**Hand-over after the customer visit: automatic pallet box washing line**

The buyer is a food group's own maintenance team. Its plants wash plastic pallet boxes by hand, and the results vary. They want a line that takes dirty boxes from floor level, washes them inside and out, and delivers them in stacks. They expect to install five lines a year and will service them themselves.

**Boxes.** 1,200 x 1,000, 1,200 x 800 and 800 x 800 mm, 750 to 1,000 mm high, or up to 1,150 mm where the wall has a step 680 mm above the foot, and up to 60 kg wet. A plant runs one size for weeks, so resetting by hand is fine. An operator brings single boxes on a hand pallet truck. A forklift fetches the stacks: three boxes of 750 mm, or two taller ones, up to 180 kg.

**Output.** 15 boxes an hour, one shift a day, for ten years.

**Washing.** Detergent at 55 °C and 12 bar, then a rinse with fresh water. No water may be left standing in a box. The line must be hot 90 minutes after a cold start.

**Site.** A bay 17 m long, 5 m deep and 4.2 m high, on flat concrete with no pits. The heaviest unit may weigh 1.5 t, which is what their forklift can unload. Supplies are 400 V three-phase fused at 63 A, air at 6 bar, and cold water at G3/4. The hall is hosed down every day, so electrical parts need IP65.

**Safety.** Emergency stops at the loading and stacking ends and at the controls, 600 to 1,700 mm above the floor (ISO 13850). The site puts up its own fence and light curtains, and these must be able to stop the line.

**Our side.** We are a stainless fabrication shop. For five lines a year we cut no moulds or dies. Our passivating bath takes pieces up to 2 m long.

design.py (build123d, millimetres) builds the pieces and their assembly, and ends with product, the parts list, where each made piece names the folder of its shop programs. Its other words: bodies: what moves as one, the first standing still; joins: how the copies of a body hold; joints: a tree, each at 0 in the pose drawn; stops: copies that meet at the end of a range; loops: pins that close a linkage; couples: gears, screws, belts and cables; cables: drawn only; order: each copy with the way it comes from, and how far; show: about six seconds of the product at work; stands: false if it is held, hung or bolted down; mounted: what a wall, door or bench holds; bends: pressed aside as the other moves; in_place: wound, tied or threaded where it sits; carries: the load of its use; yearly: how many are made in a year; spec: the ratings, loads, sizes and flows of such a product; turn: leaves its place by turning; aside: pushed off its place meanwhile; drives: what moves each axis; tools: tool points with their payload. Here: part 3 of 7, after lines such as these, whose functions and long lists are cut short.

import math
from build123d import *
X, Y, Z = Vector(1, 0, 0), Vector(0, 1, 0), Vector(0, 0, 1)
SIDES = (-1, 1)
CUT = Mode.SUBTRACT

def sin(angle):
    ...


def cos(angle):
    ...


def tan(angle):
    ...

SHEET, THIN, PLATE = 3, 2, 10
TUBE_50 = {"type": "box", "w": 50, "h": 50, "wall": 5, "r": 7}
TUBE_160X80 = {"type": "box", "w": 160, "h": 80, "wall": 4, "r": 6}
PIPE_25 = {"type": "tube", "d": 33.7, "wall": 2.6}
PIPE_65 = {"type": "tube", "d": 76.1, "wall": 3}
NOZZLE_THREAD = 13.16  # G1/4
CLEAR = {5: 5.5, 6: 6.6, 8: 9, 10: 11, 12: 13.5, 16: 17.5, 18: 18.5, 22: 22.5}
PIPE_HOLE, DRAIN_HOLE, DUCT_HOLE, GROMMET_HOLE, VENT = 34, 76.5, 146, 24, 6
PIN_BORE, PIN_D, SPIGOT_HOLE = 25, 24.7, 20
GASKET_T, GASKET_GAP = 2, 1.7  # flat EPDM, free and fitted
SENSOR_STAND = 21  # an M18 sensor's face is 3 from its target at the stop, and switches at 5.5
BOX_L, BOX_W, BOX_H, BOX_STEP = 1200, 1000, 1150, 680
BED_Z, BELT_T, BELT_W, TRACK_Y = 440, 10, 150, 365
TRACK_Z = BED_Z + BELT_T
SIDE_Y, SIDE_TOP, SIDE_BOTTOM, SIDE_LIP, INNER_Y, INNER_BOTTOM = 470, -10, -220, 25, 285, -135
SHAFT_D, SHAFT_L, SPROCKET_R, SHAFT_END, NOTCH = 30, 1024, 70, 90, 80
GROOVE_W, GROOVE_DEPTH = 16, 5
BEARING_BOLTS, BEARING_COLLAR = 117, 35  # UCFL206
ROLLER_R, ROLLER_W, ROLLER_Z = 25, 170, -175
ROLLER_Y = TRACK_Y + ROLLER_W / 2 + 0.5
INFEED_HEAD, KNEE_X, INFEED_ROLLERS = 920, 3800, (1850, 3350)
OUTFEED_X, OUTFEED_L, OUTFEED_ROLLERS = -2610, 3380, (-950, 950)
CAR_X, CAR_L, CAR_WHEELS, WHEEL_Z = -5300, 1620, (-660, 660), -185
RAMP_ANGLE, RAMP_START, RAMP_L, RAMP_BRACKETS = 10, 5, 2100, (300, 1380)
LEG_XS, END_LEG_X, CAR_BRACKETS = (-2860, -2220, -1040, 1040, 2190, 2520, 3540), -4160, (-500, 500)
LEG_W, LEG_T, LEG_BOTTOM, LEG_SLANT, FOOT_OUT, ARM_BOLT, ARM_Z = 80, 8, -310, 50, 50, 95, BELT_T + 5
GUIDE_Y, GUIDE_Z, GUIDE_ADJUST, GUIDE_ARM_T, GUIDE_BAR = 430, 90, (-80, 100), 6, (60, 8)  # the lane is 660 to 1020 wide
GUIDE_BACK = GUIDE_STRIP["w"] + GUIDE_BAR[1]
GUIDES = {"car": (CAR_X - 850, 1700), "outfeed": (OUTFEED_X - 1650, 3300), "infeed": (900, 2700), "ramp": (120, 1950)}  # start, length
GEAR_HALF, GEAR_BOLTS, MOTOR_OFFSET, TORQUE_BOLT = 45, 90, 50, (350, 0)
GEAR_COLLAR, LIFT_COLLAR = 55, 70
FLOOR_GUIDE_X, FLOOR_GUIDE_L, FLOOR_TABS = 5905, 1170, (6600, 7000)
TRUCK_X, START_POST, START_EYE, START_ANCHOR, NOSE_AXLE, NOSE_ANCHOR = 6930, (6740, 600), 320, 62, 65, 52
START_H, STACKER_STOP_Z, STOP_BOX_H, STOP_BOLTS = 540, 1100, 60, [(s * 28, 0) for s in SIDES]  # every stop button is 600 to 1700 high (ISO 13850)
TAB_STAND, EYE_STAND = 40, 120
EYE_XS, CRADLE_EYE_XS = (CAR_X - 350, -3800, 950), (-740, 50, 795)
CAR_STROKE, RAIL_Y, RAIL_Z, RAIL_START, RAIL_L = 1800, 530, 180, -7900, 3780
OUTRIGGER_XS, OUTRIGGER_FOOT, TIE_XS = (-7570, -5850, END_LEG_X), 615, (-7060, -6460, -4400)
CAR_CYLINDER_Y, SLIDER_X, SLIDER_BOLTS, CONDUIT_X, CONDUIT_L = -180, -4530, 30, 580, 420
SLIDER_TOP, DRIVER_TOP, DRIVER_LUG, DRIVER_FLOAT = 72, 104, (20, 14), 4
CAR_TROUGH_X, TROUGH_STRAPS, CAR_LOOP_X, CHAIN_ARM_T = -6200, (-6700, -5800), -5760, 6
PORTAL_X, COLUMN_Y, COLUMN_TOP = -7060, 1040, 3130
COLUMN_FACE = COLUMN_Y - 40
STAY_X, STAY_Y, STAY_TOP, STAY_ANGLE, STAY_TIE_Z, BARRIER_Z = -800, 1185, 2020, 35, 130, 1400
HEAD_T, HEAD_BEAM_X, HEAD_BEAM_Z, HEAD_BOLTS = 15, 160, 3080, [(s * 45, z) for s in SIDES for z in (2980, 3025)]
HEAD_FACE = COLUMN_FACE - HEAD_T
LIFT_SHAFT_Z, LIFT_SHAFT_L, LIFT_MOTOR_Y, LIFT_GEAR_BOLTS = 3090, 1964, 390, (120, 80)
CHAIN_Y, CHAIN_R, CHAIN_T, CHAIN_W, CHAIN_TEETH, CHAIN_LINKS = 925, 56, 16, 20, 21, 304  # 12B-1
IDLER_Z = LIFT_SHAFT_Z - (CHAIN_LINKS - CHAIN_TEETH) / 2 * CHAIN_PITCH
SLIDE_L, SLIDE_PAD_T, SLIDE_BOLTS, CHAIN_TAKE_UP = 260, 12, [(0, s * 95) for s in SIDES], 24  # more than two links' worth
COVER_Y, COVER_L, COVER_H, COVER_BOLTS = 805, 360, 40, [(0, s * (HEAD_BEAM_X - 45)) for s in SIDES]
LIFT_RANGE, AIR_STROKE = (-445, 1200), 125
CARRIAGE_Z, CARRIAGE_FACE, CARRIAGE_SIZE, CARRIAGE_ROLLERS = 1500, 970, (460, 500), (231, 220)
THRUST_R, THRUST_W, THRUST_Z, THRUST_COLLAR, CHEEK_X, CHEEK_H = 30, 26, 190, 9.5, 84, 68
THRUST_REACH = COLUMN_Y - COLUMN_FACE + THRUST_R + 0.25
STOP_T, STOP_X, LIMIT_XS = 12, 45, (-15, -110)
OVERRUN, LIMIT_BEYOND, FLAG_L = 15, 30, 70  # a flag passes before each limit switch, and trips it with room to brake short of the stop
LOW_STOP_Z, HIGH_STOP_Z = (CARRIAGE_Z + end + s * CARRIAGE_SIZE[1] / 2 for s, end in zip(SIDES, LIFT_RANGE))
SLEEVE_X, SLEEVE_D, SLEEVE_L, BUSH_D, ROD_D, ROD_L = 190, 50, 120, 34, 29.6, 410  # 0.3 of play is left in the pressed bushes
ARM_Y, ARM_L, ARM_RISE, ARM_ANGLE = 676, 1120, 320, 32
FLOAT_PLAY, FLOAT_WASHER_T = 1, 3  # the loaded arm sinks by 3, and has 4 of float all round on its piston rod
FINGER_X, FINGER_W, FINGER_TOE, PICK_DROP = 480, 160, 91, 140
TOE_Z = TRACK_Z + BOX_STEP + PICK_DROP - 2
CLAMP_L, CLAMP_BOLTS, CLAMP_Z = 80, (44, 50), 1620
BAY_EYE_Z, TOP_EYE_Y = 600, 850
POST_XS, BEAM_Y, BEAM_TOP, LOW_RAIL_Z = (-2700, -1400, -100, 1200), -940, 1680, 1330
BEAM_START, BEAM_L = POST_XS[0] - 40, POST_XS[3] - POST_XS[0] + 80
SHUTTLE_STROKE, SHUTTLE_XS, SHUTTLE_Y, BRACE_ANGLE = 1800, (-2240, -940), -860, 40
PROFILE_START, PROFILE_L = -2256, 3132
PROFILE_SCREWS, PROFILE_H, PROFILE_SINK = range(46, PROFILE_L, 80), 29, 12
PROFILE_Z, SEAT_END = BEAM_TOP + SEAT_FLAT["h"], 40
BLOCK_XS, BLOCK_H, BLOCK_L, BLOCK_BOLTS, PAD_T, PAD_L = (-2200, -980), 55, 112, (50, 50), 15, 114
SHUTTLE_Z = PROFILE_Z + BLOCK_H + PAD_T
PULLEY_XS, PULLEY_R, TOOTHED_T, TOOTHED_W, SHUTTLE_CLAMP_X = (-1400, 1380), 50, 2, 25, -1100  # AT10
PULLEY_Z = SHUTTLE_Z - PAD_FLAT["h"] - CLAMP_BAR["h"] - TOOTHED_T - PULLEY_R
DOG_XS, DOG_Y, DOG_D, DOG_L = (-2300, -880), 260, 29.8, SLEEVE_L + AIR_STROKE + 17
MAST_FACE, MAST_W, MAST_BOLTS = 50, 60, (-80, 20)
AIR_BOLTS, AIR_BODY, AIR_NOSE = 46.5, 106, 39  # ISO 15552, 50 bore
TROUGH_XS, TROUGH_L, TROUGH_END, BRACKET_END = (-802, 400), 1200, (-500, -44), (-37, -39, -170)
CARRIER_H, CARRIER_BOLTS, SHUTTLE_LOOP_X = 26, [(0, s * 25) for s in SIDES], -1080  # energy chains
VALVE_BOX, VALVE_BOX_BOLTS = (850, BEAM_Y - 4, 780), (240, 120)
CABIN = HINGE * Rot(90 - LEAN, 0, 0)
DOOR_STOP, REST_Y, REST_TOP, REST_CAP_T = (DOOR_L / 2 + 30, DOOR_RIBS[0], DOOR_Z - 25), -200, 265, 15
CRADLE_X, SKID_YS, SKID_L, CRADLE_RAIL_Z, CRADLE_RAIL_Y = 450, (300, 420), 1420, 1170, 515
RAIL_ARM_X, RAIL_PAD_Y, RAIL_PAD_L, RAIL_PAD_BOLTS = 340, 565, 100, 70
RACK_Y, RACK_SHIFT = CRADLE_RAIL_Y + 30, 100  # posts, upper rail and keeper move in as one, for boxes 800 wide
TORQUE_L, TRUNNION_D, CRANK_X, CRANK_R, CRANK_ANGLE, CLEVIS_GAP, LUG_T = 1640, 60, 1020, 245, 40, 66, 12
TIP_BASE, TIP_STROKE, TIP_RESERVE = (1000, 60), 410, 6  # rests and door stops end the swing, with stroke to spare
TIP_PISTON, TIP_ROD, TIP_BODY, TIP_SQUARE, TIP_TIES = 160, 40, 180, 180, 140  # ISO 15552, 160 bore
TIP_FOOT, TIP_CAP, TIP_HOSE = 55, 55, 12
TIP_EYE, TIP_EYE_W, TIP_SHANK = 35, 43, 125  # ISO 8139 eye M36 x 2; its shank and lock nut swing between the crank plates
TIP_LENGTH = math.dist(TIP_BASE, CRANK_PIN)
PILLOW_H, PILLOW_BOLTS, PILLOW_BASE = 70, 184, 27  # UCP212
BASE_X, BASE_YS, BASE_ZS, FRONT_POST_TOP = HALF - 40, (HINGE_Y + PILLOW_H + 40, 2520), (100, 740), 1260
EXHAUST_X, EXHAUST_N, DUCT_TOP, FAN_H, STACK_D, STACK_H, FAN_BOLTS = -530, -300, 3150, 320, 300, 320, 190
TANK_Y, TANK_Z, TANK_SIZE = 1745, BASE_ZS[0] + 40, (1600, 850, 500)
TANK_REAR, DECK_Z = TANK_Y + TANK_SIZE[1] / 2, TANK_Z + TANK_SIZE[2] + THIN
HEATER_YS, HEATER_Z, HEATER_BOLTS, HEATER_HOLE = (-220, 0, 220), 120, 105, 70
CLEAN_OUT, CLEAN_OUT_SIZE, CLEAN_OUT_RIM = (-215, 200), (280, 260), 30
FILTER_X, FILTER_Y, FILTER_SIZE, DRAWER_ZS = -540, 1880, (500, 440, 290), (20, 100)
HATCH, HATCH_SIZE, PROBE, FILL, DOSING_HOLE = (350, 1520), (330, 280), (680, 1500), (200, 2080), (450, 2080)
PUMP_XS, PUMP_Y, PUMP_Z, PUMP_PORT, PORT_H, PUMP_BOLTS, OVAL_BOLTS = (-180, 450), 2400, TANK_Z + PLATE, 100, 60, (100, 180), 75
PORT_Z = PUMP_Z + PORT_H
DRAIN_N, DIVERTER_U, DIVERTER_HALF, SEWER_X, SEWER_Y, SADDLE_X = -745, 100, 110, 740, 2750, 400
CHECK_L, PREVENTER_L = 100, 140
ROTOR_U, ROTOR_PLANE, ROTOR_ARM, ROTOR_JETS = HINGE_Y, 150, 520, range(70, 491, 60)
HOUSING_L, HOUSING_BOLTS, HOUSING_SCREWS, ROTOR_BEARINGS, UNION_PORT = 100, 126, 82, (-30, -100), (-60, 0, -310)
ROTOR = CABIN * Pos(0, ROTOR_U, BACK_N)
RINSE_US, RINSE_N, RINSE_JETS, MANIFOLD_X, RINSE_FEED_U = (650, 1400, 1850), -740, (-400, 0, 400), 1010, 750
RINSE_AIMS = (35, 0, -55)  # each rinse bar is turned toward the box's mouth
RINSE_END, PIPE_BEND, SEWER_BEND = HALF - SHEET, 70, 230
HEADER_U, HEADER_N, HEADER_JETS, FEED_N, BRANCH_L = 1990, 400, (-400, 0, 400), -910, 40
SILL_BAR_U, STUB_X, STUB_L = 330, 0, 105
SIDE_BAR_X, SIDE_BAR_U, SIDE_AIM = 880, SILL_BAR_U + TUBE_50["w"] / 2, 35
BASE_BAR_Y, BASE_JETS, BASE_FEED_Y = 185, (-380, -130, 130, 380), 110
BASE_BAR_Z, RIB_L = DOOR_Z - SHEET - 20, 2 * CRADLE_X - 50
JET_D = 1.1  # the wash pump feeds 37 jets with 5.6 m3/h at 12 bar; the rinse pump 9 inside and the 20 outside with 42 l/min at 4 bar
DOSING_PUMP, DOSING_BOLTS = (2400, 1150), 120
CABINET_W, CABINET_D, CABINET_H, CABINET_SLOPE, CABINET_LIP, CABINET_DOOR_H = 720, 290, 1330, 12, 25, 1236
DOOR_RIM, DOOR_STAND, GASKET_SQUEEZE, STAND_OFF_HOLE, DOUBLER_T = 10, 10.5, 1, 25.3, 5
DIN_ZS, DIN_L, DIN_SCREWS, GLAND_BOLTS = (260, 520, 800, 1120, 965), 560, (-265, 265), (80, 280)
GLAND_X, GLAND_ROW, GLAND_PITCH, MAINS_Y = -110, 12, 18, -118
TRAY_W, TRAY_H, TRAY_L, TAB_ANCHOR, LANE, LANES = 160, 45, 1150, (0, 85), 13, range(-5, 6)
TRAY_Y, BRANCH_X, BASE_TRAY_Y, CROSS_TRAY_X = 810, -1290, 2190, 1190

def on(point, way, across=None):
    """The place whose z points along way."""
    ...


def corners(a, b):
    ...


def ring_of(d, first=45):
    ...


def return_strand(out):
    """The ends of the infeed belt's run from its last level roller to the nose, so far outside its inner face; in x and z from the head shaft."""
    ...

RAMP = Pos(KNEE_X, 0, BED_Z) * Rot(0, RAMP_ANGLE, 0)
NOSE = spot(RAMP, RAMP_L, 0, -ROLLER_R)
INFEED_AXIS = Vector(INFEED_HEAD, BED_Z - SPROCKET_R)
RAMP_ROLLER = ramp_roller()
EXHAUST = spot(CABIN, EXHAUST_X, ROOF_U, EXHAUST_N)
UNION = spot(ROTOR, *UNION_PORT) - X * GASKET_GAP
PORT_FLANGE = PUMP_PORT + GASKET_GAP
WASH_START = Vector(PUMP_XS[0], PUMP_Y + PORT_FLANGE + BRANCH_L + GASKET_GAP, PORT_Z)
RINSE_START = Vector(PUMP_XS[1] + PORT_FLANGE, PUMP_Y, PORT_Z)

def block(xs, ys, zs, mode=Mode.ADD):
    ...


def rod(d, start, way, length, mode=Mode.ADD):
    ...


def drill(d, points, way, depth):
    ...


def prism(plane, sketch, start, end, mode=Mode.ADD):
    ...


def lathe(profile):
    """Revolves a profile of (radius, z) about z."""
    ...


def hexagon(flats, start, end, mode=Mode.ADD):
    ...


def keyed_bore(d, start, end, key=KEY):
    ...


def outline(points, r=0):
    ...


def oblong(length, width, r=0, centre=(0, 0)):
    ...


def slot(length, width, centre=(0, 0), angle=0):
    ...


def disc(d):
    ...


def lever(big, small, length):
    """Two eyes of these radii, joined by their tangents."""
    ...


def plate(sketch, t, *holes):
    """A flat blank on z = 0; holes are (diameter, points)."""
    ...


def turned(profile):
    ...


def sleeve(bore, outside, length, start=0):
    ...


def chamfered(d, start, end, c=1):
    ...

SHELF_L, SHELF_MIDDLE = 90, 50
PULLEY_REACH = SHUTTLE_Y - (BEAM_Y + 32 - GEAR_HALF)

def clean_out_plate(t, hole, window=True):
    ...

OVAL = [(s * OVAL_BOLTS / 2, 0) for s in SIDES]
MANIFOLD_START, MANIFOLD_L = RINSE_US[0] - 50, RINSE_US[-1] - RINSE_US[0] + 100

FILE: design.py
# Bought parts

BOLTS = {6: (16, 20, 25), 8: (12, 16, 20, 25, 45, 50, 55), 10: (16, 20, 25, 30, 50, 65), 12: (60, 110), 16: (130,)}
SET_SCREWS = ((6, 6), (8, 8), (8, 16), (8, 20))
FLATS = {5: 8, 6: 10, 8: 13, 10: 16, 12: 18, 16: 24, 18: 24, 22: 27}


def make_bolt(d, length):
    with BuildPart() as part:
        hexagon(FLATS[d], 0, {6: 4, 8: 5.3, 10: 6.4, 12: 7.5, 16: 10}[d])
        rod(d, (0, 0, 0), -Z, length)
    return part.part


def make_cap_screw(d, length):
    with BuildPart() as part:
        rod({5: 8.5, 8: 13}[d], (0, 0, 0), Z, d)
        rod(d, (0, 0, 0), -Z, length)
        hexagon({5: 4, 8: 6}[d], d / 2, d, CUT)
    return part.part


def make_countersunk_screw(d, length):
    with BuildPart() as part:
        lathe([(0, -length), (d / 2, -length), (d / 2, -0.62 * d), (1.12 * d, 0), (0, 0)])
        hexagon({6: 4, 8: 5}[d], -0.44 * d, 0, CUT)
    return part.part


def make_set_screw(d, length):
    with BuildPart() as part:
        lathe([(0, -length), (d / 2 - 0.6, -length), (d / 2, 0.6 - length), (d / 2, 0), (0, 0)])
        hexagon(d / 2, -0.4 * d, 0, CUT)
    return part.part


NUT_H = {5: 4.7, 6: 5.2, 8: 6.8, 10: 8.4, 12: 10.8, 16: 14.8, 18: 4, 22: 5}


def make_nut(d):
    with BuildPart() as part:
        hexagon(FLATS[d], 0, NUT_H[d])
        drill(d, [(0, 0)], Z, NUT_H[d])
    return part.part

def make_large_washer():
    return sleeve(13, 37, FLOAT_WASHER_T)


def make_anchor(grip):
    """A stud with its washer and nut; its length in the concrete is left out"""
    with BuildPart() as part:
        rod(26, (0, 0, 0), Z, 3)
        hexagon(FLATS[12], 3, 14)
        rod(12, (0, 0, -grip), Z, grip + 20)
    return part.part


def make_key(d, key):
    """Lies as in a shaft of diameter d along z."""
    with BuildPart() as part:
        prism(Plane.YZ, slot(key[2], key[0], angle=90), d / 2 - key[3], d / 2 - key[3] + key[1])
    return part.part


def make_foot_pad():
    return turned([(0, 0), (50, 0), (50, 8), (22, 28), (8, 28), (8, 12), (0, 12)])


def make_foot_stem():
    with BuildPart() as part:
        rod(16, (0, 0, 12), Z, 158)
        hexagon(22, 30, 44)
        rod(24, (0, 0, 44), Z, 50)
    return part.part


def make_bearing_flange():
    with BuildPart() as part:
        prism(Plane.XY, lever(40, 15.5, BEARING_BOLTS / 2), 0, 12)
        mirror(about=Plane.YZ)
        rod(76, (0, 0, 0), Z, 29)
        drill(44.1, [(0, 0)], Z, 29)
        drill(CLEAR[10], [(s * BEARING_BOLTS / 2, 0) for s in SIDES], Z, 12)
    return part.part


def bearing_insert(bore, outside, start, end, screw, screw_z):
    with BuildPart() as part:
        add(sleeve(bore, outside, end - start, start))
        drill(screw, [(0, 0, screw_z)], -X, outside / 2)
    return part.part


def make_bearing_insert():
    return bearing_insert(SHAFT_D, 44, 2, 40, 6, BEARING_COLLAR)


def make_pillow_block():
    with BuildPart() as part:
        block((PILLOW_H - PILLOW_BASE, PILLOW_H), (-120, 120), (-35, 35))
        block((0, PILLOW_H), (-68, 68), (-22, 22))
        rod(136, (0, 0, -22), Z, 44)
        drill(76.1, [(0, 0, -35)], Z, 70)
        drill(CLEAR[16], [(PILLOW_H, s * PILLOW_BOLTS / 2, 0) for s in SIDES], -X, PILLOW_BASE)
    return part.part


def make_pillow_insert():
    return bearing_insert(TRUNNION_D, 76, -25, 40, 8, 32)


def hub(start, end, screw_z):
    """A hub of 60 with a DIN 6885 keyway and an M8 set screw opposite."""
    rod(60, (0, 0, start), Z, end - start)
    keyed_bore(SHAFT_D, start, end)
    drill(8, [(0, 0, screw_z)], -X, 30)


def make_belt_sprocket():
    with BuildPart() as part:
        with BuildSketch():
            with PolarLocations(SPROCKET_R, 18, 10):
                Rectangle(2 * GROOVE_DEPTH - 1, 10)
        extrude(amount=GROOVE_W / 2 - 0.5, both=True)
        rod(2 * SPROCKET_R, (0, 0, -20), Z, 40)
        hub(-20, 40, 30)
    return part.part


def chain_wheel():
    step = 360 / CHAIN_TEETH
    teeth = [(r * cos((k + f) * step), r * sin((k + f) * step)) for k in range(CHAIN_TEETH) for f, r in ((0, 58), (0.4, 58), (0.62, 69), (0.78, 69))]
    prism(Plane.XY, outline(teeth), -5.5, 5.5)
    rod(2 * CHAIN_R, (0, 0, -CHAIN_W / 2), Z, CHAIN_W)


def make_chain_sprocket():
    with BuildPart() as part:
        chain_wheel()
        hub(-10, 32, 22)
    return part.part


def make_chain_idler():
    with BuildPart() as part:
        chain_wheel()
        rod(50, (0, 0, -20), Z, 40)
        drill(PIN_BORE, [(0, 0, -20)], Z, 40)
    return part.part


def pulley(bore, half):
    r, w = PULLEY_R, TOOTHED_W / 2 + 1
    lathe([(bore / 2, -half), (25, -half), (25, -w - 2), (r + 4, -w - 2), (r + 4, -w), (r, -w), (r, w), (r + 4, w), (r + 4, w + 2), (25, w + 2), (25, half), (bore / 2, half)])


def make_drive_pulley():
    with BuildPart() as part:
        pulley(SHAFT_D, 20)
        hub(55 - PULLEY_REACH, 20, -24)
    return part.part


def make_idler_pulley():
    with BuildPart() as part:
        pulley(PIN_BORE, 20)
    return part.part


def endless(length, r, t, width):
    """A loop round two wheels of radius r, at x = 0 and x = length."""
    with BuildPart() as part:
        prism(Plane.XZ, slot(length + 2 * (r + t), 2 * (r + t), (length / 2, 0)), -width / 2, width / 2)
        prism(Plane.XZ, slot(length + 2 * r, 2 * r, (length / 2, 0)), -width / 2, width / 2, CUT)
    return part.part


def level_belt(length):
    """Its modules are drawn as one band, with a groove for the teeth"""
    with BuildPart() as part:
        add(endless(length, SPROCKET_R, BELT_T, BELT_W))
        add(endless(length, SPROCKET_R - 1, GROOVE_DEPTH + 1, GROOVE_W), mode=CUT)
    return part.part


def make_outfeed_belt():
    return level_belt(OUTFEED_L)


def make_car_belt():
    return level_belt(CAR_L)


def make_shuttle_belt():
    """Only its back is drawn; the teeth lie in the pulleys and the comb"""
    return endless(PULLEY_XS[1] - PULLEY_XS[0], PULLEY_R, TOOTHED_T, TOOTHED_W)


def make_lift_chain():
    """Its links are drawn as one band, with a groove for the teeth, and without the three long pins that carry the clamp"""
    with BuildPart() as part:
        add(endless(LIFT_SHAFT_Z - IDLER_Z, CHAIN_R, CHAIN_T, CHAIN_W))
        add(endless(LIFT_SHAFT_Z - IDLER_Z, CHAIN_R - 1, CHAIN_T - 1.5, 12), mode=CUT)
    return part.part


def infeed_loop(out):
    """The belt's line, so far outside its inner face: head sprocket, knee, nose roller, last return roller."""
    nose, knee = Vector(NOSE.X, NOSE.Z) - INFEED_AXIS, Vector(KNEE_X, BED_Z) - INFEED_AXIS
    big, small = SPROCKET_R + out, ROLLER_R + out
    upper, (sag, lower) = nose + Vector(sin(RAMP_ANGLE), cos(RAMP_ANGLE)) * small, return_strand(out)
    with BuildSketch() as sketch:
        with BuildLine():
            Polyline((0, -big), sag, lower)
            ThreePointArc(lower, nose + X * small, upper)
            Polyline(upper, knee + Vector(tan(RAMP_ANGLE / 2), 1) * out, (0, big))
            ThreePointArc((0, big), (-big, 0), (0, -big))
        make_face()
    return sketch.sketch


def make_infeed_belt():
    with BuildPart() as part:
        prism(Plane.XZ, infeed_loop(BELT_T), -BELT_W / 2, BELT_W / 2)
        prism(Plane.XZ, infeed_loop(0), -BELT_W / 2, BELT_W / 2, CUT)
        prism(Plane.XZ, infeed_loop(GROOVE_DEPTH), -GROOVE_W / 2, GROOVE_W / 2, CUT)
    return part.part


GEAR_THREADS = [(x, y, GEAR_HALF) for x, y in corners(GEAR_BOLTS, GEAR_BOLTS)]
MOTOR_GLAND = (210, MOTOR_OFFSET, -80)


def make_gearmotor():
    with BuildPart() as part:
        prism(Plane.XY, oblong(120, 155, 14, (0, 17.5)), -GEAR_HALF, GEAR_HALF)
        rod(80, (60, MOTOR_OFFSET, 0), X, 25)
        rod(120, (85, MOTOR_OFFSET, 0), X, 225)
        fillet(part.edges().sort_by(Axis.X)[-1], 15)
        prism(Plane.XY, oblong(80, 70, 8, (170, MOTOR_OFFSET)), -100, -40)
        drill(45.1, [(0, 0, -GEAR_HALF)], Z, 2 * GEAR_HALF)
        drill(8, GEAR_THREADS, -Z, 18)
    return part.part


def hollow_shaft(collar, end):
    """Keyed, and held along its shaft by an M8 set screw."""
    with BuildPart() as part:
        rod(45, (0, 0, end), -Z, end + collar + 8)
        keyed_bore(SHAFT_D, -collar - 8, end)
        drill(8, [(0, 0, -collar)], -X, 23)
    return part.part


def make_gearmotor_output():
    return hollow_shaft(GEAR_COLLAR, 50)


LIFT_THREADS = [(x, y, 60) for x, y in corners(*LIFT_GEAR_BOLTS)]


def make_lift_gearmotor():
    """Gear case, motor, brake and encoder; the motor lies 150 above the shaft."""
    with BuildPart() as part:
        prism(Plane.XY, oblong(170, 310, 40, (0, -75)), -60, 60)
        rod(160, (0, -150, -60), -Z, 270)
        rod(140, (0, -150, -330), -Z, 90)
        rod(60, (0, -150, -420), -Z, 50)
        block((70, 125), (-195, -105), (-250, -140))
        drill(45.1, [(0, 0, -60)], Z, 120)
        drill(10, LIFT_THREADS, -Z, 20)
    return part.part


def make_lift_gearmotor_output():
    return hollow_shaft(LIFT_COLLAR, 59)


def air_threads(z):
    return [(x, y, z) for x, y in corners(AIR_BOLTS, AIR_BOLTS)]


def make_air_cylinder(stroke=AIR_STROKE):
    """ISO 15552, 50 bore; the front face is at z = 0 and the rod leaves along +z."""
    length = AIR_BODY + stroke
    with BuildPart() as part:
        rod(58, (0, 0, 0), -Z, length)
        for z in (-length, -32):
            prism(Plane.XY, oblong(65, 65, 8), z, z + 32)
        rod(40, (0, 0, 0), Z, 26)
        drill(50, [(0, 0, -36)], -Z, stroke + 34)
        drill(20.1, [(0, 0, 26)], -Z, 62)
        drill(8, air_threads(0), -Z, 18)
        drill(8, air_threads(-length), Z, 18)
    return part.part


def make_air_rod(stroke=AIR_STROKE):
    """Drawn retracted, with an M12 thread in its end."""
    with BuildPart() as part:
        rod(49.9, (0, 0, -36 - stroke), -Z, 34)
        rod(20, (0, 0, AIR_NOSE), -Z, AIR_NOSE + 36 + stroke)
        drill(12, [(0, 0, AIR_NOSE)], -Z, 24)
    return part.part


def make_tipping_cylinder():
    """ISO 15552, from its rear eye along z."""
    head = TIP_FOOT + TIP_BODY + TIP_STROKE
    bottom, top = TIP_FOOT + TIP_CAP, head - TIP_CAP
    with BuildPart() as part:
        prism(Plane.YZ, slot(132, 88, (0, 22), 90), -TIP_EYE_W / 2, TIP_EYE_W / 2)
        rod(TIP_PISTON + 8, (0, 0, bottom), Z, top - bottom)
        for start, end in ((TIP_FOOT - 20, bottom), (top, head)):
            prism(Plane.XY, oblong(TIP_SQUARE, TIP_SQUARE, 15), start, end)
        for x, y in corners(TIP_TIES, TIP_TIES):
            rod(16, (x, y, bottom), Z, top - bottom)
        rod(65, (0, 0, head), Z, 55)
        drill(TIP_PISTON, [(0, 0, bottom)], Z, top - bottom)
        drill(TIP_ROD + 0.1, [(0, 0, top)], Z, TIP_CAP + 55)
        drill(TIP_EYE, [(-TIP_EYE_W / 2, 0, 0)], X, TIP_EYE_W)
    return part.part


def make_tipping_rod():
    piston, shank = TIP_FOOT + TIP_CAP + TIP_RESERVE, TIP_LENGTH - TIP_SHANK
    with BuildPart() as part:
        rod(TIP_PISTON - 0.1, (0, 0, piston), Z, TIP_BODY - 2 * TIP_CAP)
        rod(TIP_ROD, (0, 0, piston), Z, TIP_LENGTH - piston)
        hexagon(55, shank - 14, shank)
        rod(50, (0, 0, shank), Z, TIP_SHANK - 45)
        rod(80, (-TIP_EYE_W / 2, 0, TIP_LENGTH), X, TIP_EYE_W)
        drill(TIP_EYE, [(-TIP_EYE_W / 2, 0, TIP_LENGTH)], X, TIP_EYE_W)
    return part.part


RODLESS_THREADS = [(x - SLIDER_X, 0, 0) for x in TIE_XS[1:]]
SLIDER_THREADS = [(0, s * SLIDER_BOLTS / 2, DRIVER_TOP) for s in SIDES]


def make_car_cylinder():
    with BuildPart() as part:
        block((-110 - CAR_STROKE, 110), (-27, 27), (0, 54))
        block((-110 - CAR_STROKE, 110), (-5, 5), (27, 54), CUT)
        drill(40, [(110, 0, 27)], -X, CAR_STROKE + 220)
        for x in (-150 - CAR_STROKE, 110):
            block((x, x + 40), (-27, 27), (0, 60))
        drill(8, RODLESS_THREADS, Z, 18)
    return part.part


def make_car_slider():
    with BuildPart() as part:
        rod(39.9, (-110, 0, 27), X, 220)
        block((-80, 80), (-4.95, 4.95), (27, 55))
        block((-100, 100), (-27, 27), (54.1, SLIDER_TOP))
        prism(Plane.XY, oblong(DRIVER_LUG[0], DRIVER_LUG[0]), SLIDER_TOP, SLIDER_TOP + DRIVER_LUG[1])
    return part.part


def make_car_driver():
    """The cylinder's floating driver: the slider's lug pushes it along the track, and leaves it free sideways and in height."""
    with BuildPart() as part:
        block((-35, 35), (-27, 27), (SLIDER_TOP + DRIVER_FLOAT, DRIVER_TOP))
        prism(Plane.XY, oblong(DRIVER_LUG[0], DRIVER_LUG[0] + 2 * DRIVER_FLOAT), SLIDER_TOP, SLIDER_TOP + DRIVER_LUG[1] + DRIVER_FLOAT, CUT)
        drill(8, SLIDER_THREADS, -Z, 12)
    return part.part


def rail_section(play):
    side = [(17 + play, 0), (17 + play, 12), (13 + play, 16), (17 + play, 20), (17 + play, PROFILE_H + play)]
    return outline(side + [(-y, z) for y, z in side[::-1]])


def make_profile_rail():
    with BuildPart() as part:
        prism(Plane.YZ, rail_section(0), 0, PROFILE_L)
        with Locations(*[(x, 0, PROFILE_H) for x in PROFILE_SCREWS]):
            CounterBoreHole(CLEAR[8] / 2, 7, PROFILE_SINK)
    return part.part


BLOCK_THREADS = [(x, y, BLOCK_H) for x, y in corners(*BLOCK_BOLTS)]


def make_rail_block():
    with BuildPart() as part:
        block((-BLOCK_L / 2, BLOCK_L / 2), (-35, 35), (7.5, BLOCK_H))
        prism(Plane.YZ, rail_section(0.05), -BLOCK_L / 2, BLOCK_L / 2, CUT)
        drill(8, BLOCK_THREADS, -Z, 14)
    return part.part


PUMP_THREADS = {s: [(s * PUMP_PORT, y, PORT_H) for y, _ in OVAL] for s in SIDES}


def pump(stack, motor_d, motor_l):
    """A vertical multistage pump with in-line oval ports along x."""
    with BuildPart() as part:
        prism(Plane.XY, oblong(150, 220, 12), 0, 20)
        rod(130, (0, 0, 20), Z, stack)
        rod(56, (-PUMP_PORT, 0, PORT_H), X, 2 * PUMP_PORT)
        rod(100, (0, 0, stack + 20), Z, 100)
        rod(motor_d, (0, 0, stack + 120), Z, motor_l)
        fillet(part.edges().sort_by(Axis.Z)[-1], 25)
        block((-50, 50), (-motor_d / 2 - 45, 0), (stack + 160, stack + 260))
        for s in SIDES:
            prism(Plane.YZ, slot(108, 60, (0, PORT_H)), s * (PUMP_PORT - 11) - 11, s * (PUMP_PORT - 11) + 11)
            drill(10, PUMP_THREADS[s], X * -s, 20)
        drill(CLEAR[10], corners(*PUMP_BOLTS), Z, 20)
        drill(28, [(-PUMP_PORT, 0, PORT_H)], X, 2 * PUMP_PORT)
    return part.part


def make_wash_pump():
    return pump(600, 190, 330)


def make_rinse_pump():
    return pump(260, 140, 230)


def make_water_valve():
    """An oval flange on z = 0, a G3/4 inlet opposite, the coil to one side."""
    with BuildPart() as part:
        prism(Plane.XY, slot(108, 60), 0, PLATE)
        rod(44, (0, 0, 0), Z, 80)
        hexagon(36, 80, 100)
        rod(40, (0, 0, 55), Y, 85)
        drill(24, [(0, 0)], Z, 100)
        drill(CLEAR[10], OVAL, Z, 11)
    return part.part


def make_check_valve():
    """Passes along z; its sprung disc is left out"""
    r = PIPE_25["d"] / 2
    return turned([(12.5, 0), (r, 0), (r, 30), (21, 34), (21, CHECK_L - 34), (r, CHECK_L - 30), (r, CHECK_L), (12.5, CHECK_L)])


PREVENTER_THREADS = [(0, x, PREVENTER_L) for x, _ in OVAL]


def make_backflow_preventer():
    """Its middle chamber drains through the funnel below when the mains pressure falls; its valves are left out"""
    with BuildPart() as part:
        prism(Plane.XY, slot(108, 60), 0, PLATE)
        rod(50, (0, 0, 0), Z, PREVENTER_L)
        prism(Plane.XY, slot(108, 60, angle=90), PREVENTER_L - 15, PREVENTER_L)
        rod(36, (0, 0, PREVENTER_L / 2), -Y, 55)
        drill(24, [(0, 0)], Z, PREVENTER_L)
        drill(CLEAR[10], OVAL, Z, PLATE)
        drill(10, PREVENTER_THREADS, -Z, 15)
    return part.part


def make_tank_probe():
    with BuildPart() as part:
        prism(Plane.XY, slot(108, 60), 0, PLATE)
        rod(44, (0, 0, 0), Z, 70)
        rod(14, (0, 0, 0), -Z, 330)
        drill(CLEAR[10], OVAL, Z, 11)
    return part.part


def make_heater():
    with BuildPart() as part:
        rod(135, (0, 0, 0), Z, 10.5)
        rod(80, (0, 0, 0), Z, 100)
        for angle in range(0, 360, 60):
            rod(10, (24 * cos(angle), 24 * sin(angle), 0), -Z, 700)
        drill(CLEAR[8], ring_of(HEATER_BOLTS), Z, 11)
    return part.part


def make_diverter_valve():
    """A three-way valve with weld ends: inlet along y, outlets along x, actuator along -z."""
    d, bore = PIPE_65["d"], PIPE_65["d"] - 2 * PIPE_65["wall"]
    with BuildPart() as part:
        prism(Plane.XY, oblong(120, 120, 15), -55, 55)
        rod(d, (-DIVERTER_HALF, 0, 0), X, 2 * DIVERTER_HALF)
        rod(d, (0, 0, 0), Y, DIVERTER_HALF)
        rod(40, (0, 0, -55), -Z, 40)
        rod(90, (0, 0, -95), -Z, 160)
        block((-40, 40), (-40, 40), (-40, 40), CUT)
        drill(bore, [(-DIVERTER_HALF, 0, 0)], X, 2 * DIVERTER_HALF)
        drill(bore, [(0, 0, 0)], Y, DIVERTER_HALF)
    return part.part


def make_drain_valve():
    """Stands shut."""
    with BuildPart() as part:
        lathe([(25, 0), (30, 0), (30, 60), (42, 65), (42, 125), (30, 130), (30, 170), (25, 170)])
        with Locations((0, 0, 95)):
            Sphere(38)
        rod(18, (35, 0, 95), X, 40)
        block((70, 76), (-165, 15), (83, 107))
    return part.part


DOSING_THREADS = [(s * DOSING_BOLTS / 2, 0, 0) for s in SIDES]


def make_dosing_pump():
    with BuildPart() as part:
        prism(Plane.XY, oblong(160, 100, 12), 0, 100)
        rod(70, (-20, 0, 100), Z, 35)
        drill(6, DOSING_THREADS, Z, 16)
    return part.part


def make_exhaust_fan():
    """A cone and barrel round the impeller; the motor stands out to the side."""
    r = STACK_D / 2
    with BuildPart() as part:
        lathe([(0, 0), (110, 0), (110, 6), (77, 6), (77, 70), (r, 135), (r, FAN_H), (r - 2.4, FAN_H), (r - 2.4, FAN_H + 30), (0, FAN_H + 30)])
        rod(120, (0, 0, 230), X, 330)
        rod(150, (330, 0, 230), X, 30)
        block((270, 330), (-30, 30), (230, 370))
        revolve(Plane.XZ * outline([(0, 0), (74, 0), (74, 72), (r - 4, 137), (r - 4, FAN_H + 30), (0, FAN_H + 30)]), Axis.Z, mode=CUT)
        drill(CLEAR[8], ring_of(FAN_BOLTS), Z, 6)
    return part.part


def make_clamp_band():
    return sleeve(STACK_D, STACK_D + 16, 36)


def make_ball_bearing_inner():
    return sleeve(30, 40, 16)


def make_ball_bearing_outer():
    return sleeve(40.1, 62, 16)


def make_lip_seal():
    return turned([(17.5, 0), (26, 0), (26, 7), (24, 7), (24, 2), (20, 2), (19, 6), (17.5, 6)])


def make_circlip(groove=28.6, outside=36, t=1.5):
    with BuildPart() as part:
        add(sleeve(groove, outside, t))
        block((0, outside), (-2, 2), (0, t), CUT)
    return part.part


UNION_THREADS = [(UNION_PORT[0], y, UNION_PORT[2]) for y, _ in OVAL]


def make_union_body():
    x, _, z = UNION_PORT
    with BuildPart() as part:
        rod(70, (0, 0, -250), -Z, 95)
        rod(44, UNION_PORT, X, -x)
        prism(Plane.YZ, slot(108, 60, (0, z)), x, x + 22)
        drill(30.1, [(0, 0, -250)], -Z, 80)
        drill(24, [UNION_PORT], X, -x)
        drill(10, UNION_THREADS, X, 20)
    return part.part


def make_union_rotor():
    with BuildPart() as part:
        hexagon(36, -249.9, -220)
        rod(30, (0, 0, -245), -Z, 47)
        drill(24, [(0, 0, -220)], -Z, 22)
        drill(16, [(0, 0, -220)], -Z, 72)
    return part.part


def make_nozzle():
    with BuildPart() as part:
        hexagon(14, 0, 14)
        rod(NOZZLE_THREAD, (0, 0, 0), -Z, 7)
        drill(6, [(0, 0, -7)], Z, 16)
        drill(JET_D, [(0, 0, -7)], Z, 21)
        block((-9, 9), (-1, 1), (11, 14), CUT)
    return part.part


def make_cone_nozzle():
    with BuildPart() as part:
        hexagon(14, 0, 10)
        rod(NOZZLE_THREAD, (0, 0, 0), -Z, 7)
        drill(6, [(0, 0, -7)], Z, 14)
        drill(JET_D, [(0, 0, -7)], Z, 17)
    return part.part


def make_sensor():
    """An M18 barrel that looks along -z."""
    with BuildPart() as part:
        rod(18, (0, 0, -18), Z, 58)
        hexagon(24, 0, 4)
    return part.part


def make_stop_button():
    return turned([(0, -30), (11, -30), (11, 0), (30, 0), (30, 3), (14, 3), (14, 22), (20, 22), (20, 30), (12, 35), (0, 35)])


STOP_BOX_THREADS = [(x, y, 0) for x, y in STOP_BOLTS]


def make_stop_box():
    with BuildPart() as part:
        prism(Plane.XY, oblong(76, 76, 8), 0, STOP_BOX_H)
        drill(22, [(0, 0, STOP_BOX_H)], -Z, 34)
        drill(6, STOP_BOX_THREADS, Z, 12)
    return part.part


def make_signal_lamp():
    return turned([(0, -30), (11, -30), (11, 0), (20, 0), (20, 6), (16, 6), (16, 24), (10, 30), (0, 30)])


def make_rest_screw():
    """Its pad is set to carry the lowered cradle level with the belts, and lets the arm slide as it flexes; z = 0 is the pad's face."""
    with BuildPart() as part:
        lathe(chamfered(45, -14, 0, 2))
        hexagon(24, -24, -14)
        rod(16, (0, 0, -24), -Z, 60)
    return part.part


CARRIER_THREADS = [(x, y, 0) for x, y in CARRIER_BOLTS]


def make_carrier_end():
    """The end link of an energy chain, which leaves along x."""
    with BuildPart() as part:
        block((-20, 20), (-19, 19), (0, CARRIER_H))
        prism(Plane.XY, oblong(20, 62, 4), 0, 10)
        block((-20, 20), (-15, 15), (4, CARRIER_H - 4), CUT)
        drill(6, CARRIER_THREADS, Z, 10)
    return part.part


def make_isolator():
    with BuildPart() as part:
        lathe([(0, -60), (11, -60), (11, 0), (50, 0), (50, 12), (36, 22), (0, 22)])
        block((-45, 45), (-8, 8), (12, 45))
    return part.part


def make_operator_panel():
    with BuildPart() as part:
        prism(Plane.XY, oblong(163, 130, 8), 0, 18)
        rod(22, (0, 0, 0), -Z, 30)
    return part.part


def make_cabinet_lock():
    """A screw with a smooth key head, which draws the door onto its gasket."""
    with BuildPart() as part:
        lathe([(0, -24), (4, -24), (4, 0), (14, 0), (10, 8), (0, 8)])
        hexagon(FLATS[8], 8, 20)
    return part.part


def make_hinge_pin_leaf():
    with BuildPart() as part:
        rod(16, (0, -9, -40), Z, 40)
        rod(8, (0, -9, 0), Z, 25)
        block((0, 25), (-6, 0), (-40, -1))
    return part.part


def make_hinge_eye_leaf():
    with BuildPart() as part:
        rod(16, (0, -9, 0), Z, 40)
        block((-DOOR_STAND - 3, -2), (-6, 0), (1, 40))
        block((-DOOR_STAND - 3, 1 - DOOR_STAND), (0, 25), (1, 40))
        drill(8.1, [(0, -9, 0)], Z, 27)
    return part.part


def make_cabinet_gasket():
    """Drawn at its free height."""
    height = DOOR_STAND - THIN + GASKET_SQUEEZE
    with BuildPart() as part:
        prism(Plane.XY, oblong(CABINET_W - 12, CABINET_DOOR_H - 12, 8), 0, height)
        prism(Plane.XY, oblong(CABINET_W - 44, CABINET_DOOR_H - 44, 4), 0, height, CUT)
    return part.part


def make_gland_plate():
    return plate(oblong(100, 300, 10), 12, (CLEAR[6], corners(*GLAND_BOLTS)), (14, [(s * GLAND_ROW, k * GLAND_PITCH) for s in SIDES for k in LANES]), (25, [(0, MAINS_Y)]))


def make_oval_gasket():
    return plate(slot(108, 60), GASKET_T, (28, [(0, 0)]), (CLEAR[10], OVAL))


def make_housing_gasket():
    return plate(disc(150), GASKET_T, (81, [(0, 0)]), (CLEAR[10], ring_of(HOUSING_BOLTS)))


def make_clean_out_gasket():
    return clean_out_plate(GASKET_T, CLEAR[8])


def make_guide_bush():
    """0.08 larger than its seat. It lies 2 deep, and the sleeve's mouth is staked over it; the dents are left out"""
    return sleeve(30, BUSH_D + 0.08, 30)


EARTH_TOP = 20


def make_earth_boss():
    """A boss, the cable lugs and their screw."""
    with BuildPart() as part:
        lathe([(0, 0), (20, 0), (20, 12), (9, 12), (9, 15), (0, 15)])
        hexagon(FLATS[8], 15, EARTH_TOP)
    return part.part


def make_grommet():
    r = GROMMET_HOLE / 2
    return turned([(9.5, -2), (r + 2, -2), (r + 2, 0), (r, 0), (r, THIN), (r + 2, THIN), (r + 2, THIN + 2), (9.5, THIN + 2)])


def make_conduit_bush():
    """Its rubber shank is 0.8 larger than the pipe's bore."""
    r = PIPE_25["d"] / 2
    shank = r - PIPE_25["wall"] + 0.4
    return turned([(6, -12), (shank - 1, -12), (shank, -9), (shank, 0), (r, 0), (r, 3), (6, 3)])


def make_din_rail():
    """EN 60715, 35 x 7.5."""
    half = [(12.5, 1), (12.5, 7.5), (17.5, 7.5), (17.5, 6.5), (13.5, 6.5), (13.5, 0)]
    with BuildPart() as part:
        prism(Plane.YZ, outline(half + [(-y, z) for y, z in half[::-1]]), -DIN_L / 2, DIN_L / 2)
        drill(CLEAR[5], [(x, 0) for x in DIN_SCREWS], Z, 1)
    return part.part


def make_rail_module(width, height, depth):
    """Switchgear that clips over the lips of a DIN rail."""
    with BuildPart() as part:
        block((-width / 2, width / 2), (-height / 2, height / 2), (3, 0.7 * depth))
        block((-width / 2, width / 2), (-height / 2 + 18, height / 2 - 18), (3, depth))
        block((-width / 2, width / 2), (-17.5, 17.5), (6.5, 7.5), CUT)
        block((-width / 2, width / 2), (-16, 16), (3, 7.5), CUT)
    return part.part


VALVE_BOX_THREADS = [(x, y, 0) for x, y in corners(*VALVE_BOX_BOLTS)]


def make_valve_box():
    with BuildPart() as part:
        prism(Plane.XY, oblong(294, 294, 8), 0, 105)
        prism(Plane.XY, oblong(300, 300, 10), 105, 125)
        drill(8, VALVE_BOX_THREADS, Z, 14)
        drill(22, [(-147, 0, 55)], X, 32)
    return part.part


def make_pallet_box():
    length, width, h, step = BOX_L, BOX_W, BOX_H, BOX_STEP
    with BuildPart() as part:
        loft([oblong(length - 160, width - 160, 50), Plane.XY.offset(step) * oblong(length - 135, width - 135, 50)])
        prism(Plane.XY, oblong(length - 30, width - 30, 70), step, h - 190)
        loft([Plane.XY.offset(h - 190) * oblong(length - 30, width - 30, 70), Plane.XY.offset(h - 60) * oblong(length - 70, width - 70, 60)])
        prism(Plane.XY, oblong(length, width, 85), h - 60, h)
        loft([Plane.XY.offset(step + 20) * oblong(length - 140, width - 140, 50), Plane.XY.offset(h) * oblong(length - 100, width - 100, 50)], mode=CUT)
        fillet(part.edges().group_by(Axis.Z)[-1], 16)
        for s in SIDES:
            prism(Plane.XZ, oblong(290, 150, 25, (s * 225, 95)), -width / 2, width / 2, CUT)
            prism(Plane.YZ, oblong(210, 190, 25, (s * 185, 5)), -length / 2, length / 2, CUT)
    return part.part


def make_pallet_truck():
    """Forks along -x, frame, pump, steering wheels and tiller."""
    with BuildPart() as part:
        for s in SIDES:
            prism(Plane.XY, outline([(0, s * 110), (0, s * 270), (-950, s * 270), (-1040, s * 225), (-1040, s * 155), (-950, s * 110)], 20), 35, 85)
            prism(Plane.XY, oblong(180, 90, 15, (-850, s * 190)), 76, 85, CUT)
            for x in (-895, -805):
                rod(82, (x, s * 190 - 35, 41), Y, 70)
            rod(180, (130, s * 65 - 25, 90), Y, 50)
        loft([Plane.XY.offset(85) * oblong(110, 540, 15, (-55, 0)), Plane.XY.offset(470) * oblong(90, 110, 15, (-15, 0))])
        block((-40, 150), (-40, 40), (440, 480))
        rod(70, (130, 0, 70), Z, 400)
        rod(30, (130, -60, 90), Y, 120)
        tiller = Plane((150, 0, 330), x_dir=Y, z_dir=(cos(8), 0, sin(8)))
        rod(34, tiller.origin, tiller.y_dir, 900)
        prism(tiller, outline([(0, 610), (260, 920), (-260, 920)], 75), -12, 12)
        for s in SIDES:
            prism(tiller, outline([(s * 18, 668), (s * 208, 896), (s * 18, 896)], 45), -12, 12, CUT)
    return part.part


# Places. Pairs are listed front then rear, or left then right

BOTH = (Rot(0, 0, 180), Location())
OVER, QUARTER = Rot(180, 0, 0), Rot(0, 0, 90)
BED, CAR, PORTAL = Pos(0, 0, BED_Z), Pos(CAR_X, 0, BED_Z), Pos(PORTAL_X, 0, 0)


def outside(frame, xs):
    """On the outer faces of a conveyor's two sides."""
    return [frame * Pos(x, 0, 0) * turn * Pos(0, SIDE_Y, 0) for x in xs for turn in BOTH]


def guides(zone, y):
    return [(RAMP if zone == "ramp" else BED) * on((GUIDES[zone][0], s * (GUIDE_Y + y), GUIDE_Z), X, Z * -s) for s in SIDES]


def strips(zone):
    start = {"car": CAR_X - CAR_L / 2 + NOTCH, "outfeed": OUTFEED_X - OUTFEED_L / 2 + NOTCH, "infeed": INFEED_HEAD + NOTCH, "ramp": RAMP_START}[zone]
    return [(RAMP if zone == "ramp" else BED) * on((start, s * TRACK_Y, SIDE_TOP / 2), X, Z) for s in SIDES]


def each(piece, places, points=((0, 0),), z=0):
    """A copy at each point of each place."""
    return [place * Pos(x, y, z) * piece for place in places for x, y in points]


SHAFT_Z = BED_Z - SPROCKET_R
SHAFT_XS = {"infeed": INFEED_HEAD, "outfeed": OUTFEED_X - OUTFEED_L / 2, "car belts": CAR_X - CAR_L / 2, "outfeed tail": OUTFEED_X + OUTFEED_L / 2, "car tail": CAR_X + CAR_L / 2}
SHAFTS = [on((x, 0, SHAFT_Z), Y, X) for x in SHAFT_XS.values()]
SPROCKETS = [shaft * turn * Pos(0, 0, -TRACK_Y) for shaft in SHAFTS for turn in (Location(), OVER)]
BEARINGS = [side * on((0, 0, -SPROCKET_R), Y, X) for side in outside(BED, SHAFT_XS.values())]
COLLAR_SCREW = on((-SHAFT_D / 2 - 8, 0, -GEAR_COLLAR), -X)
BEARING_HOLES = [(s * BEARING_BOLTS / 2, 0) for s in SIDES]
LEGS, END_LEGS, RAMP_LEGS, CAR_LEGS = outside(BED, LEG_XS), outside(BED, [END_LEG_X]), outside(RAMP, RAMP_BRACKETS), outside(CAR, CAR_BRACKETS)
FOOT_Z = BED_Z + LEG_BOTTOM
LEG_FEET = [Pos(x, s * (SIDE_Y + FOOT_OUT), 0) for x in LEG_XS for s in SIDES]
RAIL_FEET = [Pos(x, s * OUTRIGGER_FOOT, 0) for x in OUTRIGGER_XS for s in SIDES]
RETURN_AXLES = [on((x, s * (SIDE_Y - SHEET), BED_Z + ROLLER_Z), Y * -s) for x in (*[OUTFEED_X + x for x in OUTFEED_ROLLERS], *INFEED_ROLLERS) for s in SIDES]
NOSE_AXLES = [on(NOSE + Y * (s * SIDE_Y), Y * -s) for s in SIDES]
RAMP_AXLES = [on(RAMP_ROLLER + Y * (s * (SIDE_Y - SHEET)), Y * -s) for s in SIDES]
ROLLERS = [axle * Pos(0, 0, abs(axle.position.Y) - ROLLER_Y) for axle in RETURN_AXLES + NOSE_AXLES + RAMP_AXLES]
WHEEL_AXLES = [side * on((0, 0, WHEEL_Z), Y) for side in outside(CAR, CAR_WHEELS)]
CONDUIT = CAR * on((CONDUIT_X, INNER_Y - 10, -SPROCKET_R), Y)
RODLESS = Pos(SLIDER_X, CAR_CYLINDER_Y, RAIL_Z - 40)
FLOOR_GUIDE_TABS = [Pos(x, 0, 0) * turn * Pos(0, GUIDE_Y + 15, 0) for x in FLOOR_TABS for turn in BOTH]

TRAYS = [*[Pos(x, TRAY_Y, 0) for x in range(-6620, -1900, 1165)], *[Pos(x, y, 0) for y in (TRAY_Y, BASE_TRAY_Y) for x in (-627, 527)],
         Pos(BRANCH_X, 1500, 0) * QUARTER, Pos(CROSS_TRAY_X, 120, 0) * QUARTER]
TRAY_TABS = [tray * Pos(s * 175, 30, 0) for tray in TRAYS for s in SIDES]
EYES = [on((x, GUIDE_Y + GUIDE_BACK, BED_Z + GUIDE_Z + GUIDE_BAR[0] / 2 + EYE_STAND), -Y, X) for x in EYE_XS]
START = on((START_POST[0], START_POST[1] + LEG_T, START_EYE), -Y, X)
CAR_TROUGH = Pos(CAR_TROUGH_X, TRAY_Y + TROUGH_END[1], PLATE + TRAY_H + SHEET) * Rot(0, 0, 180)
CAR_CARRIER = [CAR_TROUGH * Pos(*TROUGH_END, THIN), Pos(CAR_X + CAR_BRACKETS[1], TRAY_Y, SHAFT_Z - CARRIER_H / 2)]

COLUMNS = [PORTAL * turn for turn in BOTH]
STAYS = [PORTAL * Pos(STAY_X, s * STAY_Y, 0) for s in SIDES]
LIFT = PORTAL * on((0, 0, LIFT_SHAFT_Z), Y, X)
LIFT_SPROCKETS = [LIFT * turn * Pos(0, 0, -CHAIN_Y) for turn in (Location(), OVER)]
LIFT_BEARINGS = [column * on((0, HEAD_FACE, LIFT_SHAFT_Z), -Y, X) for column in COLUMNS]
SLIDES = [column * on((0, COLUMN_FACE, IDLER_Z), -Y, X) for column in COLUMNS]
CHAIN_AXLES = [place * Pos(0, 0, SLIDE_PAD_T + PLATE) for place in SLIDES]
CHAIN_JACKS = [place * on((0, SLIDE_L / 2, 15), Y, X) for place in SLIDES]
COVERS = [column * Pos(0, COVER_Y, HEAD_BEAM_Z + 50) * Rot(0, 0, 90) for column in COLUMNS]
CARRIAGES = [column * Pos(0, 0, CARRIAGE_Z) for column in COLUMNS]
CARRIAGE_BACKS = [carriage * on((0, CARRIAGE_FACE + PLATE, 0), Y, X) for carriage in CARRIAGES]
CARRIAGE_AXLES = [back * Pos(x, z, 0) for back in CARRIAGE_BACKS for x, z in corners(*CARRIAGE_ROLLERS)]
THRUST_AXLES = [carriage * on((s * CHEEK_X, COLUMN_Y + t * THRUST_REACH, t * THRUST_Z), X * -s, Y) for carriage in CARRIAGES for s in SIDES for t in SIDES]
SLEEVES = [back * OVER * Pos(s * SLEEVE_X, 0, 0) for back in CARRIAGE_BACKS for s in SIDES]
FINGER_DRIVES = [carriage * on((0, ARM_Y + 20 + FLOAT_PLAY + FLOAT_WASHER_T + AIR_NOSE, 0), -Y, X) for carriage in CARRIAGES]
FLOATS = [drive * Pos(0, 0, AIR_NOSE + FLOAT_WASHER_T) for drive in FINGER_DRIVES]
GUIDE_RODS = [carriage * on((s * SLEEVE_X, ARM_Y + 20, 0), Y) for carriage in CARRIAGES for s in SIDES]
FINGER_FEET = [column * Pos(s * FINGER_X, ARM_Y - 20, TOE_Z) for column in COLUMNS for s in SIDES]
STRAND_X = PORTAL_X + CHAIN_R + CHAIN_T / 2
CHAIN_CLAMPS = [on((STRAND_X, s * (CHAIN_Y - CHAIN_W / 2), CLAMP_Z), Y * -s, X) for s in SIDES]
LOW_LIMIT = PORTAL * on((LIMIT_XS[0] - SENSOR_STAND, COLUMN_FACE - 40, LOW_STOP_Z - LIMIT_BEYOND), X, Z)
HIGH_LIMIT = PORTAL * on((LIMIT_XS[1] - SENSOR_STAND, HEAD_FACE - 40, HIGH_STOP_Z + LIMIT_BEYOND), X, Z)
BAY_EYE = PORTAL * on((-TUBE_160X80["w"] / 2 - TAB_STAND, COLUMN_Y, BAY_EYE_Z), -Y, Z)
TOP_EYE = PORTAL * on((-HEAD_BEAM_X, TOP_EYE_Y, HEAD_BEAM_Z - 50 - TAB_STAND), -Y, -X)
BARRIER_SWITCH = STAYS[1] * on((0, -30 - EYE_STAND, BARRIER_Z - 30 - SENSOR_STAND), Z, -X)
STOP_BOXES = [Pos(START_POST[0], START_POST[1] + SHELF_MIDDLE, START_H), STAYS[0] * Pos(50 + SHELF_MIDDLE, 0, STACKER_STOP_Z) * Rot(0, 0, -90)]

POSTS = [Pos(x, BEAM_Y, 0) for x in POST_XS]
BLOCKS = [Pos(x, BEAM_Y, PROFILE_Z) for x in BLOCK_XS]
HOSE_BRACKET = BLOCKS[1] * Pos(0, -45, BLOCK_H)
TROUGHS = [Pos(x, BEAM_Y - 40, LOW_RAIL_Z - 10) for x in TROUGH_XS]
SHUTTLE_CARRIER = [TROUGHS[1] * Pos(*TROUGH_END, THIN), HOSE_BRACKET * Pos(*BRACKET_END) * OVER]
CRADLE_EYES = [on((x, BEAM_Y, LOW_RAIL_Z - 40 - EYE_STAND), Y, X) for x in CRADLE_EYE_XS]
SHUTTLE_DRIVE = on((PULLEY_XS[1], SHUTTLE_Y - PULLEY_REACH, PULLEY_Z), Y, -Z)
PULLEY_AXLE = on((PULLEY_XS[0], BEAM_Y + 40, PULLEY_Z), Y)
BELT_CLAMP = on((SHUTTLE_CLAMP_X, SHUTTLE_Y, PULLEY_Z + PULLEY_R), -Z, Y)
DOGS = [on((x, DOG_Y, SHUTTLE_Z), -Z, X) for x in DOG_XS]
MASTS = [on((x, DOG_Y - MAST_FACE, SHUTTLE_Z), -Y, X) for x in DOG_XS]
SHUTTLE_ENDS = (BLOCK_XS[0] - PAD_L / 2, BLOCK_XS[1] + PAD_L / 2 + SHUTTLE_STROKE)
HOME = on((SHUTTLE_ENDS[0] - SENSOR_STAND, BEAM_Y, PROFILE_Z + 40), X, Y)
JACK = on((BEAM_START + BEAM_L, BEAM_Y, BEAM_TOP - 50), X, Z)
VALVES = on(VALVE_BOX, -Y, X)

FRONT_POSTS, REAR_POSTS = ([Pos(s * BASE_X, y, 0) for s in SIDES] for y in BASE_YS)
TANK, FILTER = Pos(0, TANK_Y, TANK_Z), Pos(FILTER_X, FILTER_Y, DECK_Z)
HEATERS = [TANK * on((TANK_SIZE[0] / 2 + THIN, y, HEATER_Z), X, Y) for y in HEATER_YS]
CLEAN_OUT_DOOR = TANK * on((-TANK_SIZE[0] / 2 - THIN, *CLEAN_OUT), -X, Y)
DECK_PADS = [Pos(*point, DECK_Z) for point in (PROBE, FILL)]
PUMPS = [Pos(x, PUMP_Y, PUMP_Z) * Rot(0, 0, turn) for x, turn in zip(PUMP_XS, (90, 180))]
FLANGES = [on((PUMP_XS[0], PUMP_Y - PORT_FLANGE, PORT_Z), -Y, X), on(RINSE_START, X, Y), on(WASH_START, Y, X), on(UNION, -X, CABIN.y_axis.direction)]
BRANCH = on((PUMP_XS[0], PUMP_Y + PORT_FLANGE, PORT_Z), Y, X)
INLET = on((PUMP_XS[1] - PORT_FLANGE, PUMP_Y, PORT_Z), -X, -Y)
MAINS_VALVE = INLET * Pos(0, 0, PREVENTER_L + GASKET_GAP) * Rot(0, 0, -90)
MANIFOLD = CABIN * on((MANIFOLD_X, MANIFOLD_START, RINSE_N), Y, X)
RINSE_BARS = [CABIN * on((-RINSE_END, u, RINSE_N), X, (0, sin(aim), cos(aim))) for u, aim in zip(RINSE_US, RINSE_AIMS)]
HEADER = CABIN * on((-RINSE_END, HEADER_U, HEADER_N), X, -Y)
SILL_BAR = CABIN * on((-RINSE_END, SILL_BAR_U, HEADER_N), X, Y)
STUB = SILL_BAR * on((-TUBE_50["w"] / 2, 0, RINSE_END + STUB_X), -X)
SIDE_BARS = [CABIN * on((s * SIDE_BAR_X, SIDE_BAR_U, HEADER_N), Y, (-s * cos(SIDE_AIM), 0, -sin(SIDE_AIM))) for s in SIDES]
SPRAY_ARMS = [ROTOR * turn * on((30, 0, ROTOR_PLANE), X, Z) for turn in BOTH]
ROTOR_DRIVE = ROTOR * Pos(0, 0, -HOUSING_L - PLATE - GEAR_HALF)
FAN = Pos(EXHAUST.X, EXHAUST.Y, DUCT_TOP + PLATE)
BASE_BARS = [turn * on((-RIB_L / 2, BASE_BAR_Y, BASE_BAR_Z), X, Z) for turn in BOTH]
BASE_FEED = Vector(0, BASE_FEED_Y, BASE_BAR_Z - 20)
RAIL_ARMS = [turn * Pos(s * RAIL_ARM_X, 0, TRACK_Z) for turn in BOTH for s in SIDES]
POST_FEET = [Pos(s * CRADLE_X, RACK_Y, TRACK_Z) for s in SIDES]
DOOR_STOPS = [on((s * DOOR_STOP[0], *DOOR_STOP[1:]), Z, X * -s) for s in SIDES]
